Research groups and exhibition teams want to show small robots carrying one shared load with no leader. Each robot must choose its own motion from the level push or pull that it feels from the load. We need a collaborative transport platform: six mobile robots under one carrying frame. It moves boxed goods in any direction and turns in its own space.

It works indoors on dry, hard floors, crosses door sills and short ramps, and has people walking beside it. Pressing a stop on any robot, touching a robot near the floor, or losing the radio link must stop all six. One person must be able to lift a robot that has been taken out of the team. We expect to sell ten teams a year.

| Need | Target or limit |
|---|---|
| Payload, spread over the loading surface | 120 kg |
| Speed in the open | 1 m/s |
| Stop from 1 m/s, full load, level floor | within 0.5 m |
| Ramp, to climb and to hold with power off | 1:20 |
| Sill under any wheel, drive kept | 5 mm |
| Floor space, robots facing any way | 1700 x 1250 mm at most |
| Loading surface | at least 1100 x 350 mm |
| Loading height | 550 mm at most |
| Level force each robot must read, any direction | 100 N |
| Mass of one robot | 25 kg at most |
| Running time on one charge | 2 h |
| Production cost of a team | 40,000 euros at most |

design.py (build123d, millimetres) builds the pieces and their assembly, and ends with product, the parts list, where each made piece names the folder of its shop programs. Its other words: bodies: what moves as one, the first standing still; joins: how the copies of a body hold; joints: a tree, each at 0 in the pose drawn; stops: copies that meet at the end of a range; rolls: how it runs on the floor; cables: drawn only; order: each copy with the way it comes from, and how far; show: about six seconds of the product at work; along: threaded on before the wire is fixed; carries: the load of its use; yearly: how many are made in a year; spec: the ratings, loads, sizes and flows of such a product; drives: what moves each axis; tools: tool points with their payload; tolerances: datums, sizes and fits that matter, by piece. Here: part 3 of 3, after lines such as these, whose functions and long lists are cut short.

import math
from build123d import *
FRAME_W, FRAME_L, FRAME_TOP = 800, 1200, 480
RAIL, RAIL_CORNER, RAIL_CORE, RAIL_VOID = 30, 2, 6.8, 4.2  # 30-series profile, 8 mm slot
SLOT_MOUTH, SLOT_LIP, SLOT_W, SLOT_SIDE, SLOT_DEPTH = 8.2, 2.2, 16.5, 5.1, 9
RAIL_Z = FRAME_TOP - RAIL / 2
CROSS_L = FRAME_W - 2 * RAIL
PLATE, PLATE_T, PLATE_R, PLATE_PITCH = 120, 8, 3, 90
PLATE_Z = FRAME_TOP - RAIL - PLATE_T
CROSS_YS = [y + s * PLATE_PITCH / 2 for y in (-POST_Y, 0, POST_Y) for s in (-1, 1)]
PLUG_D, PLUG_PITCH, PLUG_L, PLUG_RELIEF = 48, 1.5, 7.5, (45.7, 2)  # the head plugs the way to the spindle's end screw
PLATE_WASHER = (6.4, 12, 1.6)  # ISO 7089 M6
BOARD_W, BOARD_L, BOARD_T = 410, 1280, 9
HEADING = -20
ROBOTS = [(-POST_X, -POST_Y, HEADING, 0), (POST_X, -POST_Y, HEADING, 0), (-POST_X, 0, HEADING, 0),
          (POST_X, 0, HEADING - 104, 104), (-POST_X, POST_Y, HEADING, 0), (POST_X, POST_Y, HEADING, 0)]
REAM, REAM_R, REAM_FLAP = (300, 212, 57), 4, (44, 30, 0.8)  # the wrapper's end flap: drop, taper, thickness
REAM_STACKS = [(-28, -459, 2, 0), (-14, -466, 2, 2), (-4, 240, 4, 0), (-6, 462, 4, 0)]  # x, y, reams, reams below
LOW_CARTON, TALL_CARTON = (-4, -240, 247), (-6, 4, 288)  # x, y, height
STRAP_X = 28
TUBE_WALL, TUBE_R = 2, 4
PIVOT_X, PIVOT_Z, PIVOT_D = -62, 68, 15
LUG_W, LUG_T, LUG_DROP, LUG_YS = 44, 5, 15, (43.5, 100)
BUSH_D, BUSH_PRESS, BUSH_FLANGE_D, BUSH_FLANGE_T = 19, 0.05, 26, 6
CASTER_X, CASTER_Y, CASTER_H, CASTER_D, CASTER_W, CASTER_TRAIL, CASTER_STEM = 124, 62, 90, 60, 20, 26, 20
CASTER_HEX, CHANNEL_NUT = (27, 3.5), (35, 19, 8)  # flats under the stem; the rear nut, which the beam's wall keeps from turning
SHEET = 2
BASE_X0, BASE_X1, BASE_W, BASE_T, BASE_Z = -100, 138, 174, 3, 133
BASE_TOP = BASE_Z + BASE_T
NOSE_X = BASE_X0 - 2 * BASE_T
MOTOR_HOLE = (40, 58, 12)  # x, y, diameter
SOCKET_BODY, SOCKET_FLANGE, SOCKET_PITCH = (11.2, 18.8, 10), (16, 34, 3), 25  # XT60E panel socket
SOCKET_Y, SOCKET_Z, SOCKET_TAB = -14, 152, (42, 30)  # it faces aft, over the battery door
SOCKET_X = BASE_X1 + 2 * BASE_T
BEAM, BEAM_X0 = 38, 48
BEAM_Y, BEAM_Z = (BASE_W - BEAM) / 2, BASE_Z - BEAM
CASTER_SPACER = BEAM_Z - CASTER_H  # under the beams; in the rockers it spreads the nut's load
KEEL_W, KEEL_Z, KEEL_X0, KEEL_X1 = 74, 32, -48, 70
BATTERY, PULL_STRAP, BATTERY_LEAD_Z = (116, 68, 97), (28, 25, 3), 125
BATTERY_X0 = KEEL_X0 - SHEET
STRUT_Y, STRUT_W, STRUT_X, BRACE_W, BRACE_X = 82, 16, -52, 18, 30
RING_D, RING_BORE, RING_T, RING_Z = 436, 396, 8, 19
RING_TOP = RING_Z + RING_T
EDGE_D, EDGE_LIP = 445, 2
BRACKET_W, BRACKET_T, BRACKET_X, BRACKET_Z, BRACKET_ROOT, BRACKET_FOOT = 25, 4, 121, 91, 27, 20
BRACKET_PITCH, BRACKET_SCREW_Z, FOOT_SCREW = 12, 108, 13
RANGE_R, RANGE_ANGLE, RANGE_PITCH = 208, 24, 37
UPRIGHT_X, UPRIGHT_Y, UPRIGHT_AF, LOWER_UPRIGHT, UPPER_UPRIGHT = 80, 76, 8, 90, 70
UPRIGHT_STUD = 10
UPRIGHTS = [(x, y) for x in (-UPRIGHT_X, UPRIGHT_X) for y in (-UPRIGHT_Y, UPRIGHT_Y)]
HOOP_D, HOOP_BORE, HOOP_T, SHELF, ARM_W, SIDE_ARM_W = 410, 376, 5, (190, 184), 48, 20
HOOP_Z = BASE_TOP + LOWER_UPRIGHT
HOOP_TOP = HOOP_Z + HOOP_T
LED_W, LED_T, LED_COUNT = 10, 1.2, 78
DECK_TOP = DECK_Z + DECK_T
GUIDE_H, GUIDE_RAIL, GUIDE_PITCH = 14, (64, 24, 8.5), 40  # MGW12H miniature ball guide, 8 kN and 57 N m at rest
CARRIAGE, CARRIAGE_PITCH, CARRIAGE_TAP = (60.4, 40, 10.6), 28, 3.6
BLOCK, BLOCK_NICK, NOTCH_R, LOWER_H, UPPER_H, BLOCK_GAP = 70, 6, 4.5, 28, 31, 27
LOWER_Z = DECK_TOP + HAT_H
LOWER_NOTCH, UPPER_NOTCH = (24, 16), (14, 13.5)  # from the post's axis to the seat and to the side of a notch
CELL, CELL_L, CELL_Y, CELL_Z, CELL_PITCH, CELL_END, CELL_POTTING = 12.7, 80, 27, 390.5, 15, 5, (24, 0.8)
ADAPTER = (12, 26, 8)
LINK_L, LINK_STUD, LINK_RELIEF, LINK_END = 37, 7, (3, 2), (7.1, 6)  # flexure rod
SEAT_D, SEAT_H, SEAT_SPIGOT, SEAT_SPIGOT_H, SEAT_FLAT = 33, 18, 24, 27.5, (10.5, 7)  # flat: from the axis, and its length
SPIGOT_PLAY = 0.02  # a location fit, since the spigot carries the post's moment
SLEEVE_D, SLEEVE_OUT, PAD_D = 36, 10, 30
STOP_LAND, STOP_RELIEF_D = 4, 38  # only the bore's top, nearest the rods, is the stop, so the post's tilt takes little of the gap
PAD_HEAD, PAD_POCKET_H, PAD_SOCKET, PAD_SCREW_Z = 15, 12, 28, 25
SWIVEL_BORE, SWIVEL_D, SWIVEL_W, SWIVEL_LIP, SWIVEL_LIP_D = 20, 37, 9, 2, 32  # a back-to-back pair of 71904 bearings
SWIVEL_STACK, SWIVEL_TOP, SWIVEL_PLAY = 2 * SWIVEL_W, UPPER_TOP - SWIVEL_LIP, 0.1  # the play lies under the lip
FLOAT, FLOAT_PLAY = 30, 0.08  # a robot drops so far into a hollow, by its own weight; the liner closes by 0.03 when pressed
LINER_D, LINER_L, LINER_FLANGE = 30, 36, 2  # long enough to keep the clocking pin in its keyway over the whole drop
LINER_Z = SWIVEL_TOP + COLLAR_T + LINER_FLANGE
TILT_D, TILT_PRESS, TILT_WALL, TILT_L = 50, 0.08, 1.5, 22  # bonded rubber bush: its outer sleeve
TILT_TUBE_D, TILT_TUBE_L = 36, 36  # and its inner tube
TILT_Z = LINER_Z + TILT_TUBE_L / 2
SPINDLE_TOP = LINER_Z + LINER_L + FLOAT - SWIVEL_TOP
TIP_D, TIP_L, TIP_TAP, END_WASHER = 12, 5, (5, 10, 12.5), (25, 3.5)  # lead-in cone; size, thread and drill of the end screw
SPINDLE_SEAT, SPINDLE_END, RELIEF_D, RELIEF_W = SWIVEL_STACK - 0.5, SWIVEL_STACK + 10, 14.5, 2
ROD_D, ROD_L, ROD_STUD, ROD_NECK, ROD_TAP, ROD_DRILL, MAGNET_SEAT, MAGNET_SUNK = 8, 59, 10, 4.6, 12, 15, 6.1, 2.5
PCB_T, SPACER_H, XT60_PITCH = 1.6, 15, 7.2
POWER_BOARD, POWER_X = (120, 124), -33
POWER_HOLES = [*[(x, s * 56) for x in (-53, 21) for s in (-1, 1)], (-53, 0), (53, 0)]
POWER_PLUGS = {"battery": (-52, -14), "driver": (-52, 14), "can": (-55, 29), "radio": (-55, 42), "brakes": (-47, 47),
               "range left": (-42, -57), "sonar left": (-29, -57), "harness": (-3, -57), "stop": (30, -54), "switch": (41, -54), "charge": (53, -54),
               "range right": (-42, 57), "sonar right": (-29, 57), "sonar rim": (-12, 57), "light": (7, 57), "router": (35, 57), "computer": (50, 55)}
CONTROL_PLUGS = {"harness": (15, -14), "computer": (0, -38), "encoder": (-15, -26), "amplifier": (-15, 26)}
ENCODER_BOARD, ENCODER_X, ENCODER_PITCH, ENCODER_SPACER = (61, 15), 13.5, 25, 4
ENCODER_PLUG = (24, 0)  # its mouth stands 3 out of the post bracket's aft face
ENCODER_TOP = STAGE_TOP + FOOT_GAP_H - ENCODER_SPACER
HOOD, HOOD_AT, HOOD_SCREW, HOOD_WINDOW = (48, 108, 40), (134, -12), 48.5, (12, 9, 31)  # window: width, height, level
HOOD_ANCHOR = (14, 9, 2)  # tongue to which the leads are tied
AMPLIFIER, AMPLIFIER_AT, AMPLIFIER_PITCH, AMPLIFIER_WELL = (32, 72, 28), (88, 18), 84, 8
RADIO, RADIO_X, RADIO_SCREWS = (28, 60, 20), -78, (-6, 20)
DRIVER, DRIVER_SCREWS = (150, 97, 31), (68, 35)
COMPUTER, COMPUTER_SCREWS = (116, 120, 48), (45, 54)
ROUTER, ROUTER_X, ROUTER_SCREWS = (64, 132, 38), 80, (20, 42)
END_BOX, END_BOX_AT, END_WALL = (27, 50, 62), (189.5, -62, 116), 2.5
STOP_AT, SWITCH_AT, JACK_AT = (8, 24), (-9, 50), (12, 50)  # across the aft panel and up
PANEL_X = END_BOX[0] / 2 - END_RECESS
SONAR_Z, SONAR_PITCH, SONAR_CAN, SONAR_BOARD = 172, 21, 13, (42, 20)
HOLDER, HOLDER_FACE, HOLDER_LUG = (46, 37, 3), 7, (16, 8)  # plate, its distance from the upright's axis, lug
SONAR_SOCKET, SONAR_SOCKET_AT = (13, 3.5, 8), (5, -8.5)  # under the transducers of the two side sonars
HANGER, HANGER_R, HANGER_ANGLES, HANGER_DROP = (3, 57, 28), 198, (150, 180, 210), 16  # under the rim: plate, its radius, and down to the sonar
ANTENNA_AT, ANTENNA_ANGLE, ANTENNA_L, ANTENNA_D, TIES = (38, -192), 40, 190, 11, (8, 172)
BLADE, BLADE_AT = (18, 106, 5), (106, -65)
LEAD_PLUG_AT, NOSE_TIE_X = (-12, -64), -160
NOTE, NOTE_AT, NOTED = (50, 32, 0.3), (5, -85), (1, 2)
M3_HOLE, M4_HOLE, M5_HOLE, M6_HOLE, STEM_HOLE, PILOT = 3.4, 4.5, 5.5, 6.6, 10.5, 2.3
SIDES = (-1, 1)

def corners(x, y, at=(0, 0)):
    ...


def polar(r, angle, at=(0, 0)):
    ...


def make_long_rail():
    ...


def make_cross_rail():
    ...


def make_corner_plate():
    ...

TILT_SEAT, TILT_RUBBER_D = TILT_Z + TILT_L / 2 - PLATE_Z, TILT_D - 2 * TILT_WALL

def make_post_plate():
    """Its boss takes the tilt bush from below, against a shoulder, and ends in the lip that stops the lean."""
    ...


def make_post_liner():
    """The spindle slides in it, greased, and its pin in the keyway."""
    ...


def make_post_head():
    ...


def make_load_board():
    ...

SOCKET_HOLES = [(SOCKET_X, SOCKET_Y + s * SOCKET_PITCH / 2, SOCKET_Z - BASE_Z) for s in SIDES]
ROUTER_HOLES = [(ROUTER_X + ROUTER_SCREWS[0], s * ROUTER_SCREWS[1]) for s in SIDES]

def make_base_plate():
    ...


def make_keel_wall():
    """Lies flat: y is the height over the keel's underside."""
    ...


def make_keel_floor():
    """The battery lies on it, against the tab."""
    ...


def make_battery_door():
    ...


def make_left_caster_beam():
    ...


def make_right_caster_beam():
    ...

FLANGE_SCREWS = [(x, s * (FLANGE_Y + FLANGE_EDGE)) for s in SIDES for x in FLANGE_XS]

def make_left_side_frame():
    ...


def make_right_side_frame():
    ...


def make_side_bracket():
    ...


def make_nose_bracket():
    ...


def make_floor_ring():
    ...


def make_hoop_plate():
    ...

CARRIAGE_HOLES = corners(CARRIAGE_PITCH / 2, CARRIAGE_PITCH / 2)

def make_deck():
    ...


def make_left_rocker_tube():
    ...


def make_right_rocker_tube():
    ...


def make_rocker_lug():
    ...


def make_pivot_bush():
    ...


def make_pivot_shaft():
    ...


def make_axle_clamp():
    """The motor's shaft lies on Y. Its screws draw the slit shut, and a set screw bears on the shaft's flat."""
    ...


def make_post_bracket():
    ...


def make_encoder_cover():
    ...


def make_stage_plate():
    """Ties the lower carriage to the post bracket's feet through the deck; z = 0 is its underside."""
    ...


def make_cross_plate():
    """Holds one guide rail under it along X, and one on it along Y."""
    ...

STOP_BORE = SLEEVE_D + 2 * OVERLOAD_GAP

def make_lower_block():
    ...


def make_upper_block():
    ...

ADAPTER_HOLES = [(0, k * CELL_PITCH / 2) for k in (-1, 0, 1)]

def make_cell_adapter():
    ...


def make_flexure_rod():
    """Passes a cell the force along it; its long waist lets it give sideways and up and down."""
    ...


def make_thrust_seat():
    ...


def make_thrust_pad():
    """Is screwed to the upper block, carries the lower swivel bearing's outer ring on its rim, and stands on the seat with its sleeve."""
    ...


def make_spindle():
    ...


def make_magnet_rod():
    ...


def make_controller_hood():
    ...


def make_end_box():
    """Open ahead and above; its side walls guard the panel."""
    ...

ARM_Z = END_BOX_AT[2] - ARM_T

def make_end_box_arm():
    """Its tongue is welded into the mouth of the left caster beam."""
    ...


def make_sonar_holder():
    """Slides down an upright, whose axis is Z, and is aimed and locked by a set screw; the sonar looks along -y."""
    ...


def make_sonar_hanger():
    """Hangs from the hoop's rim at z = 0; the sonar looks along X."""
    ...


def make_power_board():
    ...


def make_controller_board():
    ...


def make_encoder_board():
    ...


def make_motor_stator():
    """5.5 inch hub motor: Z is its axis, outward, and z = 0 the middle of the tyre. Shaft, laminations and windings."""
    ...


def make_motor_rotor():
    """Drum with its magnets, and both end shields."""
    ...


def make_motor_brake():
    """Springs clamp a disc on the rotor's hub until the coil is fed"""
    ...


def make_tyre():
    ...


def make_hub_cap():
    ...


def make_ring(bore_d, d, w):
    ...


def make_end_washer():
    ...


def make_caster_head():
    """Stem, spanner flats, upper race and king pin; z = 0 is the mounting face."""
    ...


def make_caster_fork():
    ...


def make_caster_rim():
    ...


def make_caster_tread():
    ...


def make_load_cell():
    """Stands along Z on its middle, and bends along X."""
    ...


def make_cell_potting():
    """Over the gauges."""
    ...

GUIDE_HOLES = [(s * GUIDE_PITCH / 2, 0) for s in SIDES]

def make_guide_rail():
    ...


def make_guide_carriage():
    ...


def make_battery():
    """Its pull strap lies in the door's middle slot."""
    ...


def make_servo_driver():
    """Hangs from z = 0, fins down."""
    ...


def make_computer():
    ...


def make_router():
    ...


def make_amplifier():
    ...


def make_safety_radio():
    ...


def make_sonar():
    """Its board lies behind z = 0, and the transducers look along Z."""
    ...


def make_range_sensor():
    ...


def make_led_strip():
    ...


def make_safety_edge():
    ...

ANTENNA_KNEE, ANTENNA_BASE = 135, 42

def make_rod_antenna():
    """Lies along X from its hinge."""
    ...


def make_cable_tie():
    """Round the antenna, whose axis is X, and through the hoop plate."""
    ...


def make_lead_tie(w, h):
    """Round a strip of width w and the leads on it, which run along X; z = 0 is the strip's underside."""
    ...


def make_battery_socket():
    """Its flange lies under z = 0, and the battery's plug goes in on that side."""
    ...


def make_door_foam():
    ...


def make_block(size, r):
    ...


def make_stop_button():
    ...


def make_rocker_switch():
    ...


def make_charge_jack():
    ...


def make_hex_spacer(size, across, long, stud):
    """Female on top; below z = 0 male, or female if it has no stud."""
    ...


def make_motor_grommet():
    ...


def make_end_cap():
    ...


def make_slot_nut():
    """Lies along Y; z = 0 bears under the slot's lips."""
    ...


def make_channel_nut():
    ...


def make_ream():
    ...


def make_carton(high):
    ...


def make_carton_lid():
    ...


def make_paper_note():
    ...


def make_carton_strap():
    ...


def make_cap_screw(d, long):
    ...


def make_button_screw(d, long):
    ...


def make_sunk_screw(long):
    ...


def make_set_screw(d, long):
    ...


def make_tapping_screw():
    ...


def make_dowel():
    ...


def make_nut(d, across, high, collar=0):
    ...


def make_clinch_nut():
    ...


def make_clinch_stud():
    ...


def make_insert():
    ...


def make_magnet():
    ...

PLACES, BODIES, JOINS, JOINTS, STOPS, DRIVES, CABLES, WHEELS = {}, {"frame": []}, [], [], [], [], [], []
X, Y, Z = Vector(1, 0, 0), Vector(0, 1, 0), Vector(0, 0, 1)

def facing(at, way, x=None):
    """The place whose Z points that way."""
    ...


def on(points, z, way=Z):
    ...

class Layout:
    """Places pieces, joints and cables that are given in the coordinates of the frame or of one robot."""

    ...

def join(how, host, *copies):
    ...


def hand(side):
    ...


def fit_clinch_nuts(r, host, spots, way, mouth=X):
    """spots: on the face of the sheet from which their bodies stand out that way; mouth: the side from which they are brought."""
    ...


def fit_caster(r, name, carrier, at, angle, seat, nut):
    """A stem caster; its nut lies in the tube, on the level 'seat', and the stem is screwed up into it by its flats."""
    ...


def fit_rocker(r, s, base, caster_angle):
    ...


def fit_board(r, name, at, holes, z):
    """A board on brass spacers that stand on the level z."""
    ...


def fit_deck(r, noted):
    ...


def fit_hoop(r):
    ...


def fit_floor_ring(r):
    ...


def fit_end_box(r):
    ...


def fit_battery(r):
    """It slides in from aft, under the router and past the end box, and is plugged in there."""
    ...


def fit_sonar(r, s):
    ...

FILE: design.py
# Rails of each robot: battery 25.2 V, by its plug at the aft edge; 20 A fused, through two relays in series to the servo driver; switched 25.2 V, 4 A fused,
# to computer, safety radio, relay coils, brakes (0.9 A) and converters; 5 V 2 A for the LED strip; 5 V 2 A for router, controller and sensors; 3.3 V 0.3 A on the controller.
# Motors with their Halls, encoders and brakes: servo driver, by the 6 mm leads; it takes its orders over CAN. There are no fans.
# The driver is charged through 22 ohm, a resettable fuse and a third relay, so that every way to it has two contacts. The controller reads the coils' voltage
# back, and that between the contacts, and does not start again after one has welded.
# Brakes: springs apply them. Their supply comes through the stop chain and the third relay's second pole to the driver's brake outputs, so a stop, a lost link
# or a flat battery applies them: 514 N in all, which stops the laden team from 1 m/s in 0.3 m and holds it on 1:20, the steepest slope that it may take.
# Stop button: one contact lies in series with the safety radio's contact, the coils and the brakes; the other trips the radio, which trips those of the other five robots.
# Safety edge: the radio's 8k2 input, by the lead along the nose bracket; a touch trips all six. Sonars and range sensors slow the team to 0.3 m/s near an obstacle,
# from which it stops in 40 mm; a post leans 53 mm at the floor ring before it meets its stop.
# The radios stay tripped until they are reset from the operator's hand-held stop transmitter, which is left out, and trip too when it or one of the six falls silent.
# Load cells: amplifier, then the controller's analogue inputs. Swivel encoder: the controller's I2C, by the coiled lead.
# Sonars, range sensors and LED strip: power board, then the harness to the controller.
def wire(r):
    def power(name, aside=0):
        return POWER_X + POWER_PLUGS[name][0], POWER_PLUGS[name][1] + aside, BASE_TOP + SPACER_H + PCB_T

    def control(name):
        return HOOD_AT[0] + CONTROL_PLUGS[name][0], HOOD_AT[1] + CONTROL_PLUGS[name][1], DECK_TOP + SPACER_H + PCB_T

    def above(p, high):
        return p[0], p[1], p[2] + high

    def to_driver(start):
        x, y, _ = start
        return [start, (x - 3, y, 174), (-96, y, 196), (-DRIVER[0] / 2, y, 212)]

    def behind(angle, aside):
        return *polar(aside, angle + 90, polar(HANGER_R - PCB_T, angle)), HOOP_Z - HANGER_DROP

    def panel(spot, depth):
        return END_BOX_AT[0] + PANEL_X - depth, END_BOX_AT[1] + spot[0], END_BOX_AT[2] + spot[1]

    window, hood_side, hood_end = DECK_TOP + HOOD_WINDOW[2], HOOD_AT[0] - HOOD[0] / 2, HOOD_AT[1] - HOOD[1] / 2
    for colour, s in (("black", -1), ("red", 1)):
        aside = -s * XT60_PITCH / 2
        y, end = SOCKET_Y + aside, power("battery", aside)
        r.cable(3.5, colour, [(BATTERY_X0 + BATTERY[0], y, BATTERY_LEAD_Z), (84, y, BATTERY_LEAD_Z), (156, y, BATTERY_LEAD_Z - 1), (172, y, 138),
                              (158, y, SOCKET_Z), (SOCKET_X + SOCKET_FLANGE[2], y, SOCKET_Z)], X, -X)
        r.cable(3.5, colour, [(SOCKET_X - SOCKET_BODY[2], y, SOCKET_Z), (120, y, 166), (104, y, 180), (20, y, 185), (-66, y, 187), above(end, 18), end], -X, -Z)
        r.cable(3.5, colour, to_driver(power("driver", -aside)), Z, X)
    r.cable(3, "grey", to_driver(power("can")), Z, X)
    r.cable(3, "red", [power("brakes"), (-85, 44, 174), (-94, 38, 197), (-DRIVER[0] / 2, 38, 212)], Z, X)
    r.cable(3, "red", [power("switch"), (11, -54, 174), (28, -52, 187), (60, -49, 188), (115, -58, 184), (150, -70, 170), panel(SWITCH_AT, 17.1)], Z, X)
    r.cable(3, "orange", [power("stop"), (-1, -52, 172), (16, -46, 184), (60, -44, 184), (114, -46, 182), (138, -52, 158), (154, -54, 142), panel(STOP_AT, 28)], Z, X)
    r.cable(3, "black", [power("charge"), (22, -51, 167), (36, -39, 178), (60, -33, 181), (115, -34, 180), (156, -47, 171), panel(JACK_AT, 13)], Z, X)
    r.cable(4, "orange", [(RADIO_X, RADIO[1] / 2, HOOP_TOP + RADIO[2] / 2), (-86, 45, 242), (-104, 50, 232), (-104, 47, 204), above(power("radio"), 18), power("radio")], Y, -Z)
    r.cable(3, "black", [power("router"), (5, 53, 170), (24, 40, 168), (ROUTER_X - ROUTER[0] / 2, 32, 156)], Z, X)
    r.cable(4, "black", [power("computer"), (20, 55, 172), (38, 48, 186), (85, 44, 187), (112, 52, 222), (92, 48, 252), (COMPUTER[0] / 2, 42, 252)], Z, -X)
    r.cable(5, "grey", [(COMPUTER[0] / 2, 20, 256), (112, 30, 256), (140, 40, 222), (146, 30, 176), (ROUTER_X + ROUTER[0] / 2 - 4, 27, BASE_TOP + 18)], X, -X)
    r.cable(3, "white", [power("light"), (-25, 66, 174), (-22, 100, 186), (-20, 180, 205), (*polar(HOOP_D / 2 + 1, 96), HOOP_Z + (HOOP_T - LED_W) / 2)], Z, Z)
    first = HANGER_ANGLES[0]
    r.cable(2.5, "black", [power("sonar rim"), (-48, 57, 178), (-68, 58, 198), (-112, 68, 208), behind(first, -8)], Z, (*polar(1, first), 0))
    for a, b in zip(HANGER_ANGLES, HANGER_ANGLES[1:]):
        r.cable(2.5, "black", [behind(a, 8), (*polar(HANGER_R - 24, (a + b) / 2), HOOP_Z - HANGER_DROP - 6), behind(b, -8)], (*polar(-1, a), 0), (*polar(1, b), 0))
    for s in SIDES:
        end = power(f"sonar {hand(s)}")
        r.cable(2.5, "white", [(-UPRIGHT_X + 16, s * (UPRIGHT_Y + HOLDER_FACE - PCB_T), SONAR_Z), (-63, s * 65, 169), end], Y * -s, -Z)
        end, a = power(f"range {hand(s)}"), 180 - s * RANGE_ANGLE
        along, tied = a + 90 * s, BRACKET_Z + BRACKET_T + 1.25
        r.cable(2.5, "black", [(*polar(15, along, polar(RANGE_R, a)), RING_TOP + 9), (-203, s * 46, 35), (-203, s * 22, 42), (-197, s * 8, 62), (-196, s * 6, 80), (-193.5, s * 6, 94.5),
                               (-178, s * 6, tied + 0.3), (NOSE_TIE_X, s * 6, tied), (-152, s * 6, tied + 0.2), (-138, s * 8, tied + 4), (-122, s * 17, 114), (-113, s * 28, 142), (-104, s * 50, 168), (-88, s * 57, 176), above(end, 10), end],
                (*polar(1, along), 0), -Z)
    r.cable(2.5, "grey", [(EDGE_LIP - RING_D / 2, 0, RING_TOP + EDGE_LIP), (-209, 0, 38), (-200, 0, 52), (-197, 0, 80), (-193.5, 0, 94.5), (-178, 0, tied + 0.3), (NOSE_TIE_X, 0, tied),
                          (-152, 0, tied + 0.2), (-138, 0, tied + 4), (-124, -6, 118), (-116, -22, 165), (-108, -42, 208), (-103, -48, 232), (-87, -45, 243),
                          (RADIO_X, -RADIO[1] / 2, HOOP_TOP + RADIO[2] / 2)], X + Z, Y)
    ax, ay = AMPLIFIER_AT
    amplifier, (px, py) = DECK_TOP + AMPLIFIER[2] - AMPLIFIER_WELL, LEAD_PLUG_AT
    r.cable(2.5, "white", [(-LOWER_NOTCH[0] - CELL / 2, -CELL_Y - CELL / 2, LOWER_Z + 12), (-31, -48, 350), (-29, -60, 326), (px - 8, py, DECK_TOP + 3)], -Y, X)
    for colour, s in (("red", -1), ("white", 1)):
        r.cable(2, colour, [(px + 8, py + 1.5 * s, DECK_TOP + 3), (44, 1.5 * s - 90, 309), (88 - s, s - 90, 313), (103 - 1.5 * s, -64, 338), (101 - 1.5 * s, -34, 354),
                            (ax + 4 - 1.5 * s, ay - 28, amplifier)], X, -Z)
    r.cable(2.5, "orange", [(CELL_Y + CELL / 2, LOWER_NOTCH[0] + CELL / 2, LOWER_Z + 16), (62, 34, 372), (ax - 4, ay + 22, amplifier)], X, -Z)
    end = control("amplifier")
    r.cable(2.5, "grey", [(ax, end[1], amplifier), (98, end[1], 343), (hood_side, end[1], window), end], Z, -Z)
    end = control("encoder")
    coil = [(72 + 19 * math.sin(math.radians(a)), -40 - a / 45, 327 + 19 * math.cos(math.radians(a))) for a in range(-90, 630, 90)]
    r.cable(3, "black", [(ENCODER_X + ENCODER_PLUG[0], 0, ENCODER_TOP + 2), (48, 0, ENCODER_TOP + 2), (62, -4, 336), (62, -14, 318), (54, -29, 314), *coil, (56, -56, 332), (80, -54, 352),
                         (hood_side - 6, end[1] - 1, window + 2), (hood_side + 3, end[1], window), end], X, -Z)
    start, end, x = control("harness"), power("harness"), HOOD_AT[0] + HOOD[0] / 6
    tied = window - 2
    r.cable(5, "black", [start, (x + 5, -40, tied + 1), (x + 3.5, hood_end + 12, tied), (x + 3.5, hood_end, tied), (x + 4, hood_end - 8, tied), (156, -92, 324), (176, -112, 300),
                         (150, -124, 262), (70, -112, 244), (30, -106, 214), (-14, -90, 184), above(end, 16), end], Z, -Z)
    r.cable(3.5, "black", [control("computer"), (x - 4, hood_end + 10, tied - 0.5), (x - 3.5, hood_end, tied), (152, -84, 342), (190, -72, 326), (202, -52, 294), (160, -36, 262),
                           (COMPUTER[0] / 2, -24, 256)], Z, -X)
    foot = polar(ANTENNA_BASE, ANTENNA_ANGLE + ANTENNA_KNEE, ANTENNA_AT)
    r.cable(2, "black", [(*foot, HOOP_TOP + ANTENNA_D / 2), (-22, -172, 234), (-10, -130, 208), (50, -100, 180), (62, -ROUTER[1] / 2, 160)], -X, Y)
    r.cable(2, "black", [(BLADE_AT[0] + BLADE[0] / 2, -45, HOOP_TOP + 2.5), (126, -45, 222), (106, -2, 202), (98, 8, BASE_TOP + ROUTER[2])], X, -Z)


def fit_robot(number, x, y, heading, caster_angle):
    r = Layout(f"robot {number} ", (x, y), heading)
    base, floor = r.add("Base plate", Pos(Z=BASE_Z)), r.add("Keel floor", Pos(Z=KEEL_Z))
    walls = r.add("Keel wall", *[facing((0, s * (KEEL_W - SHEET) / 2 + SHEET / 2, KEEL_Z), -Y, X) for s in SIDES])
    beams = [r.add(f"{hand(s).title()} caster beam", Pos(0, s * BEAM_Y, BEAM_Z + BEAM / 2))[0] for s in SIDES]
    struts = [r.add(f"{hand(s).title()} side frame", facing((0, s * STRUT_Y + SHEET / 2, BASE_TOP), -Y, X))[0] for s in SIDES]
    arm, studs = r.add("End box arm", Pos(Z=ARM_Z)), r.add("Clinch stud", *on(UPRIGHTS, BASE_Z))
    join("press", base, studs)
    join("weld", base, walls, beams, struts)  # TIG stitches
    join("weld", floor, walls)
    join("weld", beams[:1], arm)
    pair = [a * BRACKET_PITCH / 2 for a in SIDES]
    nuts = [fit_clinch_nuts(r, [beam], [(BRACKET_X + x, s * (BASE_W / 2 - TUBE_WALL), BRACKET_SCREW_Z) for x in pair], Y * -s) for beam, s in zip(beams, SIDES)]
    weldment = [r.put(base), r.put(studs, -Z, 15), fit_clinch_nuts(r, base, [(NOSE_X + BASE_T, y, BRACKET_SCREW_Z) for y in pair], X, -Z), r.put(walls, -Z), r.put(floor, -Z),
                *[step for beam, own, s in zip(beams, nuts, SIDES) for step in r.group(f"{hand(s)} beam", [r.put([beam]), own], -Z)], r.put(arm, X)]
    for strut, s in zip(struts, SIDES):
        own = fit_clinch_nuts(r, [strut], [(*p, HOOP_Z - SHEET) for p in FLANGE_SCREWS if p[1] * s > 0], -Z, Y * -s)
        weldment += r.group(f"{hand(s)} side frame", [r.put([strut]), own], Z)
    steps = [*r.group("weldment", weldment), r.put(r.add("Motor grommet", *on([(MOTOR_HOLE[0], s * MOTOR_HOLE[1]) for s in SIDES], BASE_Z)), Z, 15),
             r.put(r.add("Battery socket", facing((SOCKET_X, SOCKET_Y, SOCKET_Z), -X, Z)), X, 20),
             r.put(r.add("Button screw M3x6, thread lock", *[facing((x + SOCKET_FLANGE[2], y, BASE_Z + z), X) for x, y, z in SOCKET_HOLES]), X, 15),
             r.put(r.add("Pivot shaft", facing((PIVOT_X, 0, PIVOT_Z), Y)), -Y, 180)]
    for s in SIDES:
        steps += fit_rocker(r, s, base, caster_angle)
    steps += [r.put(r.add("Router", Pos(ROUTER_X, 0, BASE_TOP)), Z), r.put(r.add("Cap screw M4x12", *on(ROUTER_HOLES, BASE_Z, -Z)), -Z, 20), *fit_end_box(r), *fit_battery(r)]
    for s in SIDES:
        at = (CASTER_X, s * CASTER_Y)
        steps += [r.put(r.add("Caster spacer", Pos(*at, CASTER_H)), -Z), *fit_caster(r, f"{hand(s)} rear caster", "chassis", at, caster_angle, BEAM_Z + TUBE_WALL, "Channel nut, thread lock")]
    steps += [*fit_board(r, "Power board", (POWER_X, 0), POWER_HOLES, BASE_TOP), *fit_floor_ring(r),
              r.put(r.add("Lower upright, thread lock", *on(UPRIGHTS, BASE_TOP)), Z), *fit_sonar(r, -1), *fit_sonar(r, 1), *r.group("hoop", fit_hoop(r), Z, 60),
              r.put(r.add("Cap screw M4x10, thread lock", *on(FLANGE_SCREWS, HOOP_TOP)), Z, 20),
              r.put(r.add("Upper upright, thread lock", *on(UPRIGHTS, HOOP_TOP)), Z), *r.group("deck", fit_deck(r, number in NOTED), Z),
              r.put(r.add("Sunk screw M5x12, thread lock", *on(UPRIGHTS, DECK_TOP)), Z, 20)]
    wire(r)
    return r.group("complete", steps, Z, 50)


def fit_frame():
    f = Layout()

    def add(piece, *places):
        return f.add(piece, *places, body="frame")

    def slot_nuts(x, ys, along):
        """Under and over every post."""
        return add("Slot nut", *[facing((x, y, RAIL_Z + s * (RAIL / 2 - SLOT_LIP)), Z * s, along.cross(Z)) for y in ys for s in SIDES])

    def screw_spots(places):
        return [p for post in places for p in corners(PLATE_PITCH / 2, PLATE_PITCH / 2, post)]

    posts = [(x, y) for x, y, *_ in ROBOTS]
    rail_x = (FRAME_W - RAIL) / 2
    rails = add("Long rail", *[facing((s * rail_x, 0, RAIL_Z), Y, X) for s in SIDES])
    steps, crosses = [f.put(rails)], []
    for y in sorted(CROSS_YS, key=abs):
        out, cross = Y * math.copysign(1, y), add("Cross rail", facing((0, y, RAIL_Z), X, Y))
        crosses += cross
        own = [f.put(cross)]
        for s in SIDES:
            own += [f.put(slot_nuts(s * (rail_x - PLATE_PITCH), [y], X), X * s, 100), f.put(add("Button screw M8x20, thread lock", facing((s * (CROSS_L / 2 + SLOT_LIP), y, RAIL_Z), X * s)), X * s)]
        travel = FRAME_L / 2 - abs(y) + RAIL
        steps += [*f.group(f"cross rail {len(crosses)}", own, out, travel), f.put(slot_nuts(-rail_x, [y], Y) + slot_nuts(rail_x, [y], Y), out, travel)]
    for s in SIDES:
        caps = add("End cap", *[facing((a * rail_x, s * FRAME_L / 2, RAIL_Z), Y * s, X) for a in SIDES])
        JOINS.extend([cap, rail, "press"] for cap, rail in zip(caps, rails))  # the peg is ribbed
        steps.append(f.put(caps, Y * s, 20))
    retainers = []
    for number, post in enumerate(posts, 1):  # all keyways point one way
        plate, liner = add("Post plate", Pos(*post, PLATE_Z)), add("Post liner", Pos(*post, LINER_Z))
        sleeve, rubber = (add(piece, Pos(*post, TILT_Z - TILT_L / 2)) for piece in ("Tilt bush sleeve", "Tilt bush rubber"))
        tube = add("Tilt bush tube", Pos(*post, LINER_Z))
        join("press", plate, sleeve)
        join("press", tube, liner)
        steps += f.group(f"post plate {number}", [f.put(plate), f.put(sleeve + rubber + tube, -Z, 40), f.put(liner, -Z, 45)], -Z, 45)
        r, tip = Layout(f"robot {number} ", post), SWIVEL_TOP + SPINDLE_TOP
        washer = r.add("End washer", Pos(Z=tip), body="spindle")
        retainers += [f.put(washer, Z), f.put(r.add("Sunk screw M5x12, thread lock", Pos(Z=tip + END_WASHER[1]), body="spindle"), Z)]
        STOPS.extend({"joint": r.label + "float", "at": at, "between": [other, *liner]} for at, other in ((0, f"Spindle-{number}"), (-FLOAT, *washer)))
    top = FRAME_TOP + PLATE_T
    steps += [f.put(add("Cap screw M6x16, thread lock", *on(screw_spots(posts), PLATE_Z, -Z)), -Z), f.put(add("Corner plate", *on(posts, FRAME_TOP)), Z),
              f.put(add("Washer M6", *on(screw_spots(posts), top)), Z), f.put(add("Cap screw M6x16, thread lock", *on(screw_spots(posts), top + PLATE_WASHER[2])), Z)]
    steps = [*f.group("frame", steps, Z, 90), *retainers, f.put(add("Post head", *on(posts, top)), Z, 50)]  # the heads' threads are greased
    board, level = add("Load board", Pos(Z=FRAME_TOP)), FRAME_TOP + BOARD_T
    JOINS.extend([board[0], cross, "rests"] for cross in crosses)
    steps.append(f.put(board, Z))
    for piece, (x, y, high) in (("Low carton", LOW_CARTON), ("Tall carton", TALL_CARTON)):
        carton, lid = add(piece, Pos(x, y, level)), add("Carton lid", Pos(x, y, level + high))
        join("rests", board, carton)
        join("rests", carton, lid)
        steps += [f.put(carton, Z, 300), f.put(lid, Z, 80)]
    strap, below = add("Carton strap", Pos(STRAP_X, TALL_CARTON[1], level)), board
    join("tie", lid, strap)
    steps.append({"put": strap, "in_place": "tied"})
    for x, y, count, under in REAM_STACKS:
        for k in range(under, under + count):
            ream = add("Blue ream" if (k, y) == (0, REAM_STACKS[0][1]) else "Ream", Pos(x, y, level + k * REAM[2]))
            join("rests", below if k else board, ream)
            steps.append(f.put(ream, Z, 300))
            below = ream
    return steps


ORDER = [step for number, robot in enumerate(ROBOTS, 1) for step in fit_robot(number, *robot)] + fit_frame()


def copies(name, piece):
    return [place * piece for place in PLACES[name]]


if __name__ == "__main__":
    assembly = Compound(children=[
        *copies("Long rail", make_long_rail()),  # Long rail
        *copies("Cross rail", make_cross_rail()),  # Cross rail
        *copies("Post plate", make_post_plate()),  # Post plate
        *copies("Post liner", make_post_liner()),  # Post liner
        *copies("Corner plate", make_corner_plate()),  # Corner plate
        *copies("Post head", make_post_head()),  # Post head
        *copies("Load board", make_load_board()),  # Load board
        *copies("Base plate", make_base_plate()),  # Base plate
        *copies("Keel wall", make_keel_wall()),  # Keel wall
        *copies("Keel floor", make_keel_floor()),  # Keel floor
        *copies("Battery door", make_battery_door()),  # Battery door
        *copies("Left caster beam", make_left_caster_beam()),  # Left caster beam
        *copies("Right caster beam", make_right_caster_beam()),  # Right caster beam
        *copies("Left side frame", make_left_side_frame()),  # Left side frame
        *copies("Right side frame", make_right_side_frame()),  # Right side frame
        *copies("Side bracket", make_side_bracket()),  # Side bracket
        *copies("Nose bracket", make_nose_bracket()),  # Nose bracket
        *copies("Floor ring", make_floor_ring()),  # Floor ring
        *copies("Hoop plate", make_hoop_plate()),  # Hoop plate
        *copies("Deck", make_deck()),  # Deck
        *copies("Left rocker tube", make_left_rocker_tube()),  # Left rocker tube
        *copies("Right rocker tube", make_right_rocker_tube()),  # Right rocker tube
        *copies("Rocker lug", make_rocker_lug()),  # Rocker lug
        *copies("Pivot bush", make_pivot_bush()),  # Pivot bush
        *copies("Pivot shaft", make_pivot_shaft()),  # Pivot shaft
        *copies("Axle clamp", make_axle_clamp()),  # Axle clamp
        *copies("Post bracket", make_post_bracket()),  # Post bracket
        *copies("Encoder cover", make_encoder_cover()),  # Encoder cover
        *copies("Stage plate", make_stage_plate()),  # Stage plate
        *copies("Cross plate", make_cross_plate()),  # Cross plate
        *copies("Lower block", make_lower_block()),  # Lower block
        *copies("Upper block", make_upper_block()),  # Upper block
        *copies("Cell adapter", make_cell_adapter()),  # Cell adapter
        *copies("Flexure rod", make_flexure_rod()),  # Flexure rod
        *copies("Thrust seat", make_thrust_seat()),  # Thrust seat
        *copies("Thrust pad", make_thrust_pad()),  # Thrust pad
        *copies("Spindle", make_spindle()),  # Spindle
        *copies("Magnet rod", make_magnet_rod()),  # Magnet rod
        *copies("Controller hood", make_controller_hood()),  # Controller hood
        *copies("End box", make_end_box()),  # End box
        *copies("End box arm", make_end_box_arm()),  # End box arm
        *copies("Sonar holder", make_sonar_holder()),  # Sonar holder
        *copies("Sonar hanger", make_sonar_hanger()),  # Sonar hanger
        *copies("Power board", make_power_board()),  # Power board
        *copies("Controller board", make_controller_board()),  # Controller board
        *copies("Encoder board", make_encoder_board()),  # Encoder board
        *copies("Motor stator", make_motor_stator()),  # Motor stator
        *copies("Motor brake", make_motor_brake()),  # Motor brake
        *copies("Motor rotor", make_motor_rotor()),  # Motor rotor
        *copies("Tyre", make_tyre()),  # Tyre
        *copies("Hub cap", make_hub_cap()),  # Hub cap
        *copies("Wheel bearing inner", make_ring(17, 24, 10)),  # Wheel bearing inner
        *copies("Wheel bearing outer", make_ring(24.1, 35, 10)),  # Wheel bearing outer
        *copies("Caster head", make_caster_head()),  # Caster head
        *copies("Caster fork", make_caster_fork()),  # Caster fork
        *copies("Caster rim", make_caster_rim()),  # Caster rim
        *copies("Caster tread", make_caster_tread()),  # Caster tread
        *copies("Caster spacer", make_ring(STEM_HOLE, 30, CASTER_SPACER)),  # Caster spacer
        *copies("Swivel bearing inner", make_ring(SWIVEL_BORE, 26.5, SWIVEL_W)),  # Swivel bearing inner
        *copies("Swivel bearing outer", make_ring(26.6, SWIVEL_D, SWIVEL_W)),  # Swivel bearing outer
        *copies("Load cell", make_load_cell()),  # Load cell
        *copies("Cell potting", make_cell_potting()),  # Cell potting
        *copies("Guide rail", make_guide_rail()),  # Guide rail
        *copies("Guide carriage", make_guide_carriage()),  # Guide carriage
        *copies("Encoder magnet", make_magnet()),  # Encoder magnet
        *copies("Battery", make_battery()),  # Battery
        *copies("Battery socket", make_battery_socket()),  # Battery socket
        *copies("Door foam", make_door_foam()),  # Door foam
        *copies("Servo driver", make_servo_driver()),  # Servo driver
        *copies("Computer", make_computer()),  # Computer
        *copies("Router", make_router()),  # Router
        *copies("Amplifier", make_amplifier()),  # Amplifier
        *copies("Safety radio", make_safety_radio()),  # Safety radio
        *copies("Sonar", make_sonar()),  # Sonar
        *copies("Sonar socket", make_block(SONAR_SOCKET, 0.4)),  # Sonar socket
        *copies("Range sensor", make_range_sensor()),  # Range sensor
        *copies("LED strip", make_led_strip()),  # LED strip
        *copies("Safety edge", make_safety_edge()),  # Safety edge
        *copies("Motor grommet", make_motor_grommet()),  # Motor grommet
        *copies("Rod antenna", make_rod_antenna()),  # Rod antenna
        *copies("Blade antenna", make_block(BLADE, 2)),  # Blade antenna
        *copies("Cable tie", make_cable_tie()),  # Cable tie
        *copies("Hood tie", make_lead_tie(HOOD_ANCHOR[0], HOOD_ANCHOR[2] + 5)),  # Hood tie
        *copies("Nose tie", make_lead_tie(BRACKET_W, BRACKET_T + 2.5)),  # Nose tie
        *copies("Lead plug", make_block((16, 9, 6), 0.8)),  # Lead plug
        *copies("Stop button", make_stop_button()),  # Stop button
        *copies("Stop button nut", make_ring(16, 20, 4)),  # Stop button nut
        *copies("Main switch", make_rocker_switch()),  # Main switch
        *copies("Charge jack", make_charge_jack()),  # Charge jack
        *copies("Jack nut", make_nut(8, 13, 4)),  # Jack nut
        *copies("Lower upright, thread lock", make_hex_spacer(5, UPRIGHT_AF, LOWER_UPRIGHT, 0)),  # Lower upright, thread lock
        *copies("Upper upright, thread lock", make_hex_spacer(5, UPRIGHT_AF, UPPER_UPRIGHT, UPRIGHT_STUD)),  # Upper upright, thread lock
        *copies("Board spacer", make_hex_spacer(3, 5, SPACER_H, 4)),  # Board spacer
        *copies("End cap", make_end_cap()),  # End cap
        *copies("Slot nut", make_slot_nut()),  # Slot nut
        *copies("Tilt bush sleeve", make_ring(TILT_RUBBER_D, TILT_D + TILT_PRESS, TILT_L)),  # Tilt bush sleeve
        *copies("Tilt bush rubber", make_ring(TILT_TUBE_D, TILT_RUBBER_D, TILT_L)),  # Tilt bush rubber
        *copies("Tilt bush tube", make_ring(LINER_D, TILT_TUBE_D, TILT_TUBE_L)),  # Tilt bush tube
        *copies("End washer", make_end_washer()),  # End washer
        *copies("Clocking pin", make_dowel()),  # Clocking pin
        *copies("Encoder spacer", make_ring(3.2, 6, ENCODER_SPACER)),  # Encoder spacer
        *copies("Channel nut, thread lock", make_channel_nut()),  # Channel nut, thread lock
        *copies("Spindle nut, thread lock", make_nut(16, 24, 8)),  # Spindle nut, thread lock
        *copies("Locknut M10", make_nut(10, 16, 8.4, 3)),  # Locknut M10
        *copies("Clinch nut", make_clinch_nut()),  # Clinch nut
        *copies("Clinch stud", make_clinch_stud()),  # Clinch stud
        *copies("Washer M6", make_ring(*PLATE_WASHER)),  # Washer M6
        *copies("Washer M10", make_ring(STEM_HOLE, 20, 2)),  # Washer M10
        *copies("Sunk screw M5x12, thread lock", make_sunk_screw(12)),  # Sunk screw M5x12, thread lock
        *copies("Sunk screw M5x16, thread lock", make_sunk_screw(16)),  # Sunk screw M5x16, thread lock
        *copies("Insert", make_insert()),  # Insert
        *copies("Tapping screw", make_tapping_screw()),  # Tapping screw
        *copies("Button screw M3x6, thread lock", make_button_screw(3, 6)),  # Button screw M3x6, thread lock
        *copies("Cap screw M6x35, thread lock", make_cap_screw(6, 35)),  # Cap screw M6x35, thread lock
        *copies("Set screw M6x8, thread lock", make_set_screw(6, 8)),  # Set screw M6x8, thread lock
        *copies("Cap screw M4x12", make_cap_screw(4, 12)),  # Cap screw M4x12
        *copies("Cap screw M4x8, thread lock", make_cap_screw(4, 8)),  # Cap screw M4x8, thread lock
        *copies("Cap screw M4x10, thread lock", make_cap_screw(4, 10)),  # Cap screw M4x10, thread lock
        *copies("Cap screw M3x10", make_cap_screw(3, 10)),  # Cap screw M3x10
        *copies("Set screw M3x6, thread lock", make_set_screw(3, 6)),  # Set screw M3x6, thread lock
        *copies("Button screw M4x12, thread lock", make_button_screw(4, 12)),  # Button screw M4x12, thread lock
        *copies("Button screw M3x6", make_button_screw(3, 6)),  # Button screw M3x6
        *copies("Button screw M3x10, thread lock", make_button_screw(3, 10)),  # Button screw M3x10, thread lock
        *copies("Button screw M3x12, thread lock", make_button_screw(3, 12)),  # Button screw M3x12, thread lock
        *copies("Cap screw M3x14, thread lock", make_cap_screw(3, 14)),  # Cap screw M3x14, thread lock
        *copies("Button screw M4x25, thread lock", make_button_screw(4, 25)),  # Button screw M4x25, thread lock
        *copies("Cap screw M4x16, thread lock", make_cap_screw(4, 16)),  # Cap screw M4x16, thread lock
        *copies("Cap screw M4x20, thread lock", make_cap_screw(4, 20)),  # Cap screw M4x20, thread lock
        *copies("Set screw M4x10, thread lock", make_set_screw(4, 10)),  # Set screw M4x10, thread lock
        *copies("Set screw M5x8, thread lock", make_set_screw(5, 8)),  # Set screw M5x8, thread lock
        *copies("Cap screw M5x12, thread lock", make_cap_screw(5, 12)),  # Cap screw M5x12, thread lock
        *copies("Cap screw M4x6, thread lock", make_cap_screw(4, 6)),  # Cap screw M4x6, thread lock
        *copies("Button screw M8x20, thread lock", make_button_screw(8, 20)),  # Button screw M8x20, thread lock
        *copies("Cap screw M6x16, thread lock", make_cap_screw(6, 16)),  # Cap screw M6x16, thread lock
        *copies("Ream", make_ream()),  # Ream
        *copies("Blue ream", make_ream()),  # Blue ream
        *copies("Low carton", make_carton(LOW_CARTON[2])),  # Low carton
        *copies("Tall carton", make_carton(TALL_CARTON[2])),  # Tall carton
        *copies("Carton lid", make_carton_lid()),  # Carton lid
        *copies("Paper note", make_paper_note()),  # Paper note

        *copies("Carton strap", make_carton_strap()),  # Carton strap
    ])


def made(folder, material, finish, **more):
    return {"folder": folder, "material": material, "finish": finish, **more}


def bought(name, material, finish, grams, **more):
    return {"bought": name, "material": material, "finish": finish, "grams": grams, **more}


def thread(male, d, pitch, start, end):
    return {"male": male, "d": d, "pitch": pitch, "from": list(start), "to": list(end)}


def holes_m4(points, depth):
    return [thread(False, 4, 0.7, (*p, 0), (*p, depth)) for p in points]


def spacer_threads(d, pitch, long, stud):
    return [thread(stud > 0, d, pitch, (0, 0, 0), (0, 0, -stud or 2.6 * d)), thread(False, d, pitch, (0, 0, long), (0, 0, long - 2.6 * d))]


STAINLESS, FREE_STAINLESS, ALUMINIUM = "stainless steel 304", "stainless steel 303", "aluminium 6061-T6"
BRIGHT, BLACK, BLACK_PLASTIC = "stainless steel", "black anodised", "black plastic"
MOTOR = "hub servo motor 5.5 inch 24 V 150 W 3.5 N m with Hall sensors, 1024-line encoder and spring-applied brake 24 V 11 W 3 N m"
CASTER = "swivel castor 60 mm with M10 stem, 50 kg"
SWIVEL_BEARING = "angular contact ball bearing 71904 AC 2RS, 20 x 37 x 9"
TILT_BUSH = "bonded rubber bush 30 x 50 x 22/36, 70 Shore A, 6 N m a degree of tilt"
SONAR = "ultrasonic range sensor 5 V"
LOAD_CELL = "bar load cell 20 kg, 80 x 12.7 x 12.7, with plain holes for M4"
GUIDE = "miniature ball guide MGW12H, 64 mm rail tapped from below"
STOP_BUTTON = "emergency stop button 16 mm, latching, 2 NC, 30 V 3 A"
SCREW_STANDARDS = {"Cap screw": "ISO4762", "Button screw": "ISO7380", "Sunk screw": "ISO10642", "Set screw": "ISO4026"}
PAYLOAD = 120
RUN, HALF_TURN = 600, 180


def stance(turn, run, spinning):
    move = {"roll": run}
    for number, (_, _, heading, trail) in enumerate(ROBOTS, 1):
        move[f"robot {number} post"] = HEADING - heading + turn
        for s in SIDES:
            for end, x in (("front", -CASTER_X), ("rear", CASTER_X)):
                swivel = math.degrees(math.atan2(-x, s * CASTER_Y)) if number in spinning else 0
                move[f"robot {number} {hand(s)} {end} caster swivel"] = round(swivel - trail)
    return move


product = {
    "name": "Collaborative multi-robot transport platform",
    "yearly": 10,
    "pieces": {
        "Long rail": made("long_rail", "aluminium 6063-T6", "aluminium"),
        "Cross rail": made("cross_rail", "aluminium 6063-T6", "aluminium"),
        "Post plate": made("post_plate", ALUMINIUM, BLACK),
        "Post liner": made("post_liner", "phosphor bronze", "phosphor bronze"),
        "Corner plate": made("corner_plate", ALUMINIUM, BLACK, threads=[thread(False, PLUG_D, PLUG_PITCH, (0, 0, PLATE_T), (0, 0, 0))]),
        "Post head": made("post_head", ALUMINIUM, "aluminium", threads=[thread(True, PLUG_D, PLUG_PITCH, (0, 0, -PLUG_RELIEF[1]), (0, 0, -PLUG_L))]),
        "Load board": made("load_board", "plywood", "plywood"),
        "Base plate": made("base_plate", STAINLESS, BRIGHT),
        "Keel wall": made("keel_wall", STAINLESS, BRIGHT),
        "Keel floor": made("keel_floor", STAINLESS, BRIGHT),
        "Battery door": made("battery_door", STAINLESS, "black paint"),
        "Left caster beam": made("left_caster_beam", STAINLESS, BRIGHT),
        "Right caster beam": made("right_caster_beam", STAINLESS, BRIGHT),
        "Left side frame": made("left_side_frame", STAINLESS, BRIGHT),
        "Right side frame": made("right_side_frame", STAINLESS, BRIGHT),
        "Side bracket": made("side_bracket", STAINLESS, BRIGHT),
        "Nose bracket": made("nose_bracket", STAINLESS, BRIGHT),
        "Floor ring": made("floor_ring", "acetal (POM)", BLACK_PLASTIC),
        "Hoop plate": made("hoop_plate", ALUMINIUM, BLACK),
        "Deck": made("deck", "aluminium 5052-H32", BLACK),
        "Left rocker tube": made("left_rocker_tube", STAINLESS, BRIGHT),
        "Right rocker tube": made("right_rocker_tube", STAINLESS, BRIGHT),
        "Rocker lug": made("rocker_lug", STAINLESS, BRIGHT),
        "Pivot bush": made("pivot_bush", "phosphor bronze", "phosphor bronze"),
        "Pivot shaft": made("pivot_shaft", "stainless steel 17-4PH H1025", BRIGHT),
        "Axle clamp": made("axle_clamp", ALUMINIUM, "aluminium"),
        "Post bracket": made("post_bracket", STAINLESS, BRIGHT),
        "Encoder cover": made("encoder_cover", "PA12", BLACK_PLASTIC),
        "Stage plate": made("stage_plate", ALUMINIUM, "aluminium"),
        "Cross plate": made("cross_plate", ALUMINIUM, "aluminium"),
        "Lower block": made("lower_block", ALUMINIUM, BLACK),
        "Upper block": made("upper_block", ALUMINIUM, BLACK),
        "Cell adapter": made("cell_adapter", ALUMINIUM, "aluminium", threads=holes_m4(ADAPTER_HOLES, ADAPTER[2])),
        "Flexure rod": made("flexure_rod", "aluminium 7075-T6", "aluminium", threads=[thread(True, 4, 0.7, (0, 0, -LINK_RELIEF[1]), (0, 0, -LINK_STUD))]),
        "Thrust seat": made("thrust_seat", ALUMINIUM, "aluminium"),
        "Thrust pad": made("thrust_pad", ALUMINIUM, "aluminium"),
        "Spindle": made("spindle", FREE_STAINLESS, BRIGHT, threads=[thread(False, 6, 1, (0, 0, -SPINDLE_END), (0, 0, ROD_TAP - SPINDLE_END)),
                                                                    thread(False, 5, 0.8, (0, 0, SPINDLE_TOP), (0, 0, SPINDLE_TOP - TIP_TAP[1]))]),
        "Magnet rod": made("magnet_rod", "brass C360", "brass", threads=[thread(True, 6, 1, (0, 0, 2), (0, 0, ROD_STUD))]),
        "Controller hood": made("controller_hood", "PA12", BLACK_PLASTIC),
        "End box": made("end_box", "PA12", BLACK_PLASTIC),
        "End box arm": made("end_box_arm", STAINLESS, BRIGHT),
        "Sonar holder": made("sonar_holder", "PA12", BLACK_PLASTIC),
        "Sonar hanger": made("sonar_hanger", "PA12", BLACK_PLASTIC),
        "Power board": made("power_board", "FR4", "green plastic"),
        "Controller board": made("controller_board", "FR4", "green plastic"),
        "Encoder board": made("encoder_board", "FR4", "green plastic"),
        "Motor stator": bought(MOTOR, "steel", "steel", 1050),
        "Motor brake": bought(MOTOR, "steel", "black paint", 350),
        "Motor rotor": bought(MOTOR, "steel", "black paint", 850),
        "Tyre": bought(MOTOR, "rubber", "black rubber", 290),
        "Hub cap": bought(MOTOR, "aluminium", "#d5d8e0 paint", 12),
        "Wheel bearing inner": bought(MOTOR, "steel", "steel", 13),
        "Wheel bearing outer": bought(MOTOR, "steel", "steel", 26),
        "Caster head": bought(CASTER, "steel", "zinc steel", 55, threads=[thread(True, 10, 1.5, (0, 0, 0), (0, 0, CASTER_STEM))]),
        "Caster fork": bought(CASTER, "steel", "zinc steel", 95),
        "Caster rim": bought(CASTER, "PP", "light grey plastic", 20, inside="dark grey plastic"),
        "Caster tread": bought(CASTER, "rubber", "black rubber", 22),
        "Caster spacer": bought("spacer washer 10.5 x 30 x 5", "steel", "zinc steel", 24),
        "Swivel bearing inner": bought(SWIVEL_BEARING, "steel", "steel", 12),
        "Swivel bearing outer": bought(SWIVEL_BEARING, "steel", "steel", 24),
        "Load cell": bought(LOAD_CELL, "aluminium", "aluminium", 28),
        "Cell potting": bought(LOAD_CELL, "silicone", "white rubber", 0.3),
        "Guide rail": bought(GUIDE, "steel", BRIGHT, 95, threads=[thread(False, 5, 0.8, (*p, 0), (*p, GUIDE_RAIL[2])) for p in GUIDE_HOLES]),
        "Guide carriage": bought(GUIDE, "steel", BRIGHT, 103, threads=[thread(False, 3, 0.5, (*p, GUIDE_H), (*p, GUIDE_H - CARRIAGE_TAP)) for p in CARRIAGE_HOLES]),
        "Encoder magnet": bought("neodymium disc magnet 6 x 3, magnetised across its diameter", "steel", "nickel", 0.6),
        "Battery": bought("lithium battery pack 25.2 V 12 Ah with protection board, thermistor, 30 A fuse, pull strap and XT60 lead", "plastic", BLACK_PLASTIC, 1500),
        "Battery socket": bought("XT60E panel socket 30 A", "PA6", "yellow plastic", 6),
        "Door foam": bought("self-adhesive foam strip 50 x 12 x 5", "foam", "black rubber", 0.4),
        "Servo driver": bought("two-channel servo driver 24 V 2 x 15 A, 30 A peak, CAN, with two brake outputs", "aluminium", "black paint", 430, threads=holes_m4(corners(*DRIVER_SCREWS), -9)),
        "Computer": bought("fanless single-board computer in its case, 12 to 36 V 15 W", "aluminium", "dark grey paint", 600, threads=holes_m4(corners(*COMPUTER_SCREWS), 9)),
        "Router": bought("wireless router 5 V 4 W", "plastic", "white plastic", 190, threads=holes_m4([(ROUTER_SCREWS[0], s * ROUTER_SCREWS[1]) for s in SIDES], 10)),
        "Amplifier": bought("two-channel strain-gauge amplifier 5 V, 0 to 3 V out, 1 kHz", "plastic", BLACK_PLASTIC, 70),
        "Safety radio": bought("wireless safety stop transceiver 24 V 1.5 W, latching, with stop input, 8k2 edge input and 2 A relay contact", "plastic", BLACK_PLASTIC, 45,
                               threads=holes_m4([(RADIO_SCREWS[0], s * RADIO_SCREWS[1]) for s in SIDES], 9)),
        "Sonar": bought(SONAR, "aluminium", "aluminium", 8),
        "Sonar socket": bought(SONAR, "PA6", "white plastic", 0.5),
        "Range sensor": bought("infrared range sensor 5 V", "plastic", BLACK_PLASTIC, 4),
        "LED strip": bought("addressable LED strip 5 V 8 W, 78 LEDs under clear polyurethane, self-adhesive", "TPU", "#6dfa8e plastic", 30, flexible=True),
        "Safety edge": bought("miniature safety edge, clip for 8 mm plate, with 8k2 end resistor and lead", "rubber", "dark grey rubber", 85),
        "Motor grommet": bought("rubber grommet for 12 mm hole in 3 mm plate", "rubber", "black rubber", 0.6),
        "Rod antenna": bought("hinged rod antenna 2.4 GHz", "plastic", "white plastic", 22),
        "Blade antenna": bought("adhesive blade antenna 5 GHz for metal faces", "plastic", "light grey plastic", 12),
        "Cable tie": bought("cable tie 3.6 mm", "PA6", "white plastic", 0.5),
        "Hood tie": bought("cable tie 3.6 mm", "PA6", BLACK_PLASTIC, 0.3),
        "Nose tie": bought("cable tie 3.6 mm", "PA6", BLACK_PLASTIC, 0.4),
        "Lead plug": bought("in-line plug and socket, 4 poles, 2.5 mm", "PA6", "white plastic", 1.5),
        "Stop button": bought(STOP_BUTTON, "plastic", "red plastic", 16, threads=[thread(True, 16, 1, (0, 0, 0), (0, 0, -12))]),
        "Stop button nut": bought("ring nut M16 x 1", "plastic", BLACK_PLASTIC, 1, threads=[thread(False, 16, 1, (0, 0, 0), (0, 0, 4))]),
        "Main switch": {"bought": "SWITCH rocker"},
        "Charge jack": {"bought": "JACK 5.5x2.1"},
        "Jack nut": {"bought": "ISO4035 M8x1"},
        "Lower upright, thread lock": bought("hexagon spacer M5 x 90, female at both ends", "steel", "zinc steel", 35, threads=spacer_threads(5, 0.8, LOWER_UPRIGHT, 0)),
        "Upper upright, thread lock": bought("hexagon spacer M5 x 70, male and female", "steel", "zinc steel", 30, threads=spacer_threads(5, 0.8, UPPER_UPRIGHT, UPRIGHT_STUD)),
        "Board spacer": bought("hexagon spacer M3 x 15, male and female", "brass", "brass", 2.5, threads=spacer_threads(3, 0.5, SPACER_H, 4)),
        "End cap": bought("end cap for 30 x 30 profile", "PA6", BLACK_PLASTIC, 3),
        "Slot nut": bought("T-slot nut M6 for 8 mm slot", "steel", "zinc steel", 8, threads=[thread(False, 6, 1, (0, 0, 1.6), (0, 0, -4.8))]),
        "Tilt bush sleeve": bought(TILT_BUSH, "steel", "zinc steel", 40),
        "Tilt bush rubber": bought(TILT_BUSH, "rubber NR", "black rubber", 19),
        "Tilt bush tube": bought(TILT_BUSH, "steel", "zinc steel", 88),
        "End washer": bought("countersunk shaft end washer 5.5 x 25 x 3.5", "steel", "blackened steel", 12),
        "Clocking pin": {"bought": "ISO2338 6x20"},
        "Encoder spacer": bought("plain spacer 3.2 x 6 x 4", "brass", "brass", 0.5),
        "Channel nut, thread lock": bought("channel nut M10, 35 x 19 x 8", "steel", "zinc steel", 36, threads=[thread(False, 10, 1.5, (0, 0, 0), (0, 0, CHANNEL_NUT[2]))]),
        "Spindle nut, thread lock": {"bought": "ISO4035 M16x1"},
        "Locknut M10": {"bought": "ISO7040 M10"},
        "Clinch nut": {"bought": "CLINCH M4"},  # nuts and studs of the hardened kind for stainless sheet
        "Clinch stud": {"bought": "STUD M5x10"},
        "Washer M6": {"bought": "ISO7089 M6", "finish": BRIGHT},
        "Washer M10": {"bought": "ISO7089 M10"},
        "Insert": {"bought": "INSERT M3x4"},
        "Tapping screw": {"bought": "TAPPING 2.9x13"},
        **{name: {"bought": f"{standard} {name.split()[2].rstrip(',')}", "finish": BRIGHT} for name in PLACES for kind, standard in SCREW_STANDARDS.items() if name.startswith(kind)},
        "Ream": bought("ream of A4 paper", "paper", "#1d2347 paint", 2500, prop=True),
        "Blue ream": bought("ream of A4 paper, another make", "paper", "#1c22a0 paint", 2500, prop=True),
        "Low carton": bought("carton of A4 paper, opened", "card", "#1f2c66 paint", 12500, prop=True),
        "Tall carton": bought("carton of A4 paper", "card", "#1f2c66 paint", 12900, prop=True),
        "Carton lid": bought("lid of a paper carton", "card", "#25357a paint", 60, prop=True),
        "Paper note": bought("self-adhesive paper note", "paper", "#f0e69a paint", 0.2, prop=True),
        "Carton strap": bought("packing strap 12 mm", "PP", "white plastic", 6, prop=True, flexible=True),
    },
    "bodies": BODIES,
    "joins": JOINS,
    "joints": JOINTS,
    "stops": STOPS,
    "drives": DRIVES,
    "tolerances": {
        "Upper block": {"features": [{"at": [0, 0, UPPER_H / 2], "size": [-0.018, 0.007]}]},  # K7
        "Lower block": {"features": [{"at": [STOP_BORE / 2, 0, LOWER_H - STOP_LAND / 2], "size": "JS7"}]},
        "Thrust pad": {"features": [{"at": [-SEAT_SPIGOT / 2, 0, PAD_SOCKET / 2], "size": "H7"}, {"at": [-SLEEVE_D / 2, 0, PAD_SOCKET / 2], "size": "js7"}]},
        "Thrust seat": {"features": [{"at": [(SPIGOT_PLAY - SEAT_SPIGOT) / 2, 0, SEAT_H + SEAT_SPIGOT_H / 2], "size": [0, SPIGOT_PLAY]}]},  # h7
        "Spindle": {"features": [{"at": [SWIVEL_BORE / 2, 0, -SWIVEL_W], "size": [0, 0.011]}]},  # ground to k5, which starts 0.002 over the drawn size
        "Post plate": {"features": [{"at": [0, 0, TILT_SEAT / 2], "size": "H7"}]},
        "Post liner": {"features": [{"at": [-(LINER_D + BUSH_PRESS) / 2, 0, LINER_L / 2], "size": [-0.008, 0.008]}]},
        "Rocker lug": {"features": [{"at": [0, 0, LUG_T / 2], "size": "H6"}]},
        "Pivot bush": {"features": [{"at": [(BUSH_D + BUSH_PRESS) / 2, 0, LUG_T / 2], "size": [-0.007, 0.007]}]},
    },
    "rolls": {"along": [*polar(-1, HEADING), 0], "wheels": WHEELS},
    "tools": [{"on": "Load board-1", "at": [0, 0, FRAME_TOP + BOARD_T], "payload_kg": PAYLOAD}],
    "carries": [{"on": ["Load board-1"], "newtons": PAYLOAD * 10}],
    "cables": CABLES,
    "order": ORDER,
    "show": [{"light": True, "move": stance(0, 0, [4]), "seconds": 1.5}, {"move": stance(0, RUN / 6, []), "seconds": 0.5}, {"move": stance(0, RUN, []), "seconds": 1.5},
             {"move": stance(HALF_TURN / 6, RUN, range(1, 7)), "seconds": 0.7}, {"move": stance(HALF_TURN, RUN, range(1, 7)), "seconds": 1.8}],
    "spec": {"grams": 134000, "volts": 25.2, "watts": 730, "run_hours": 2},
}
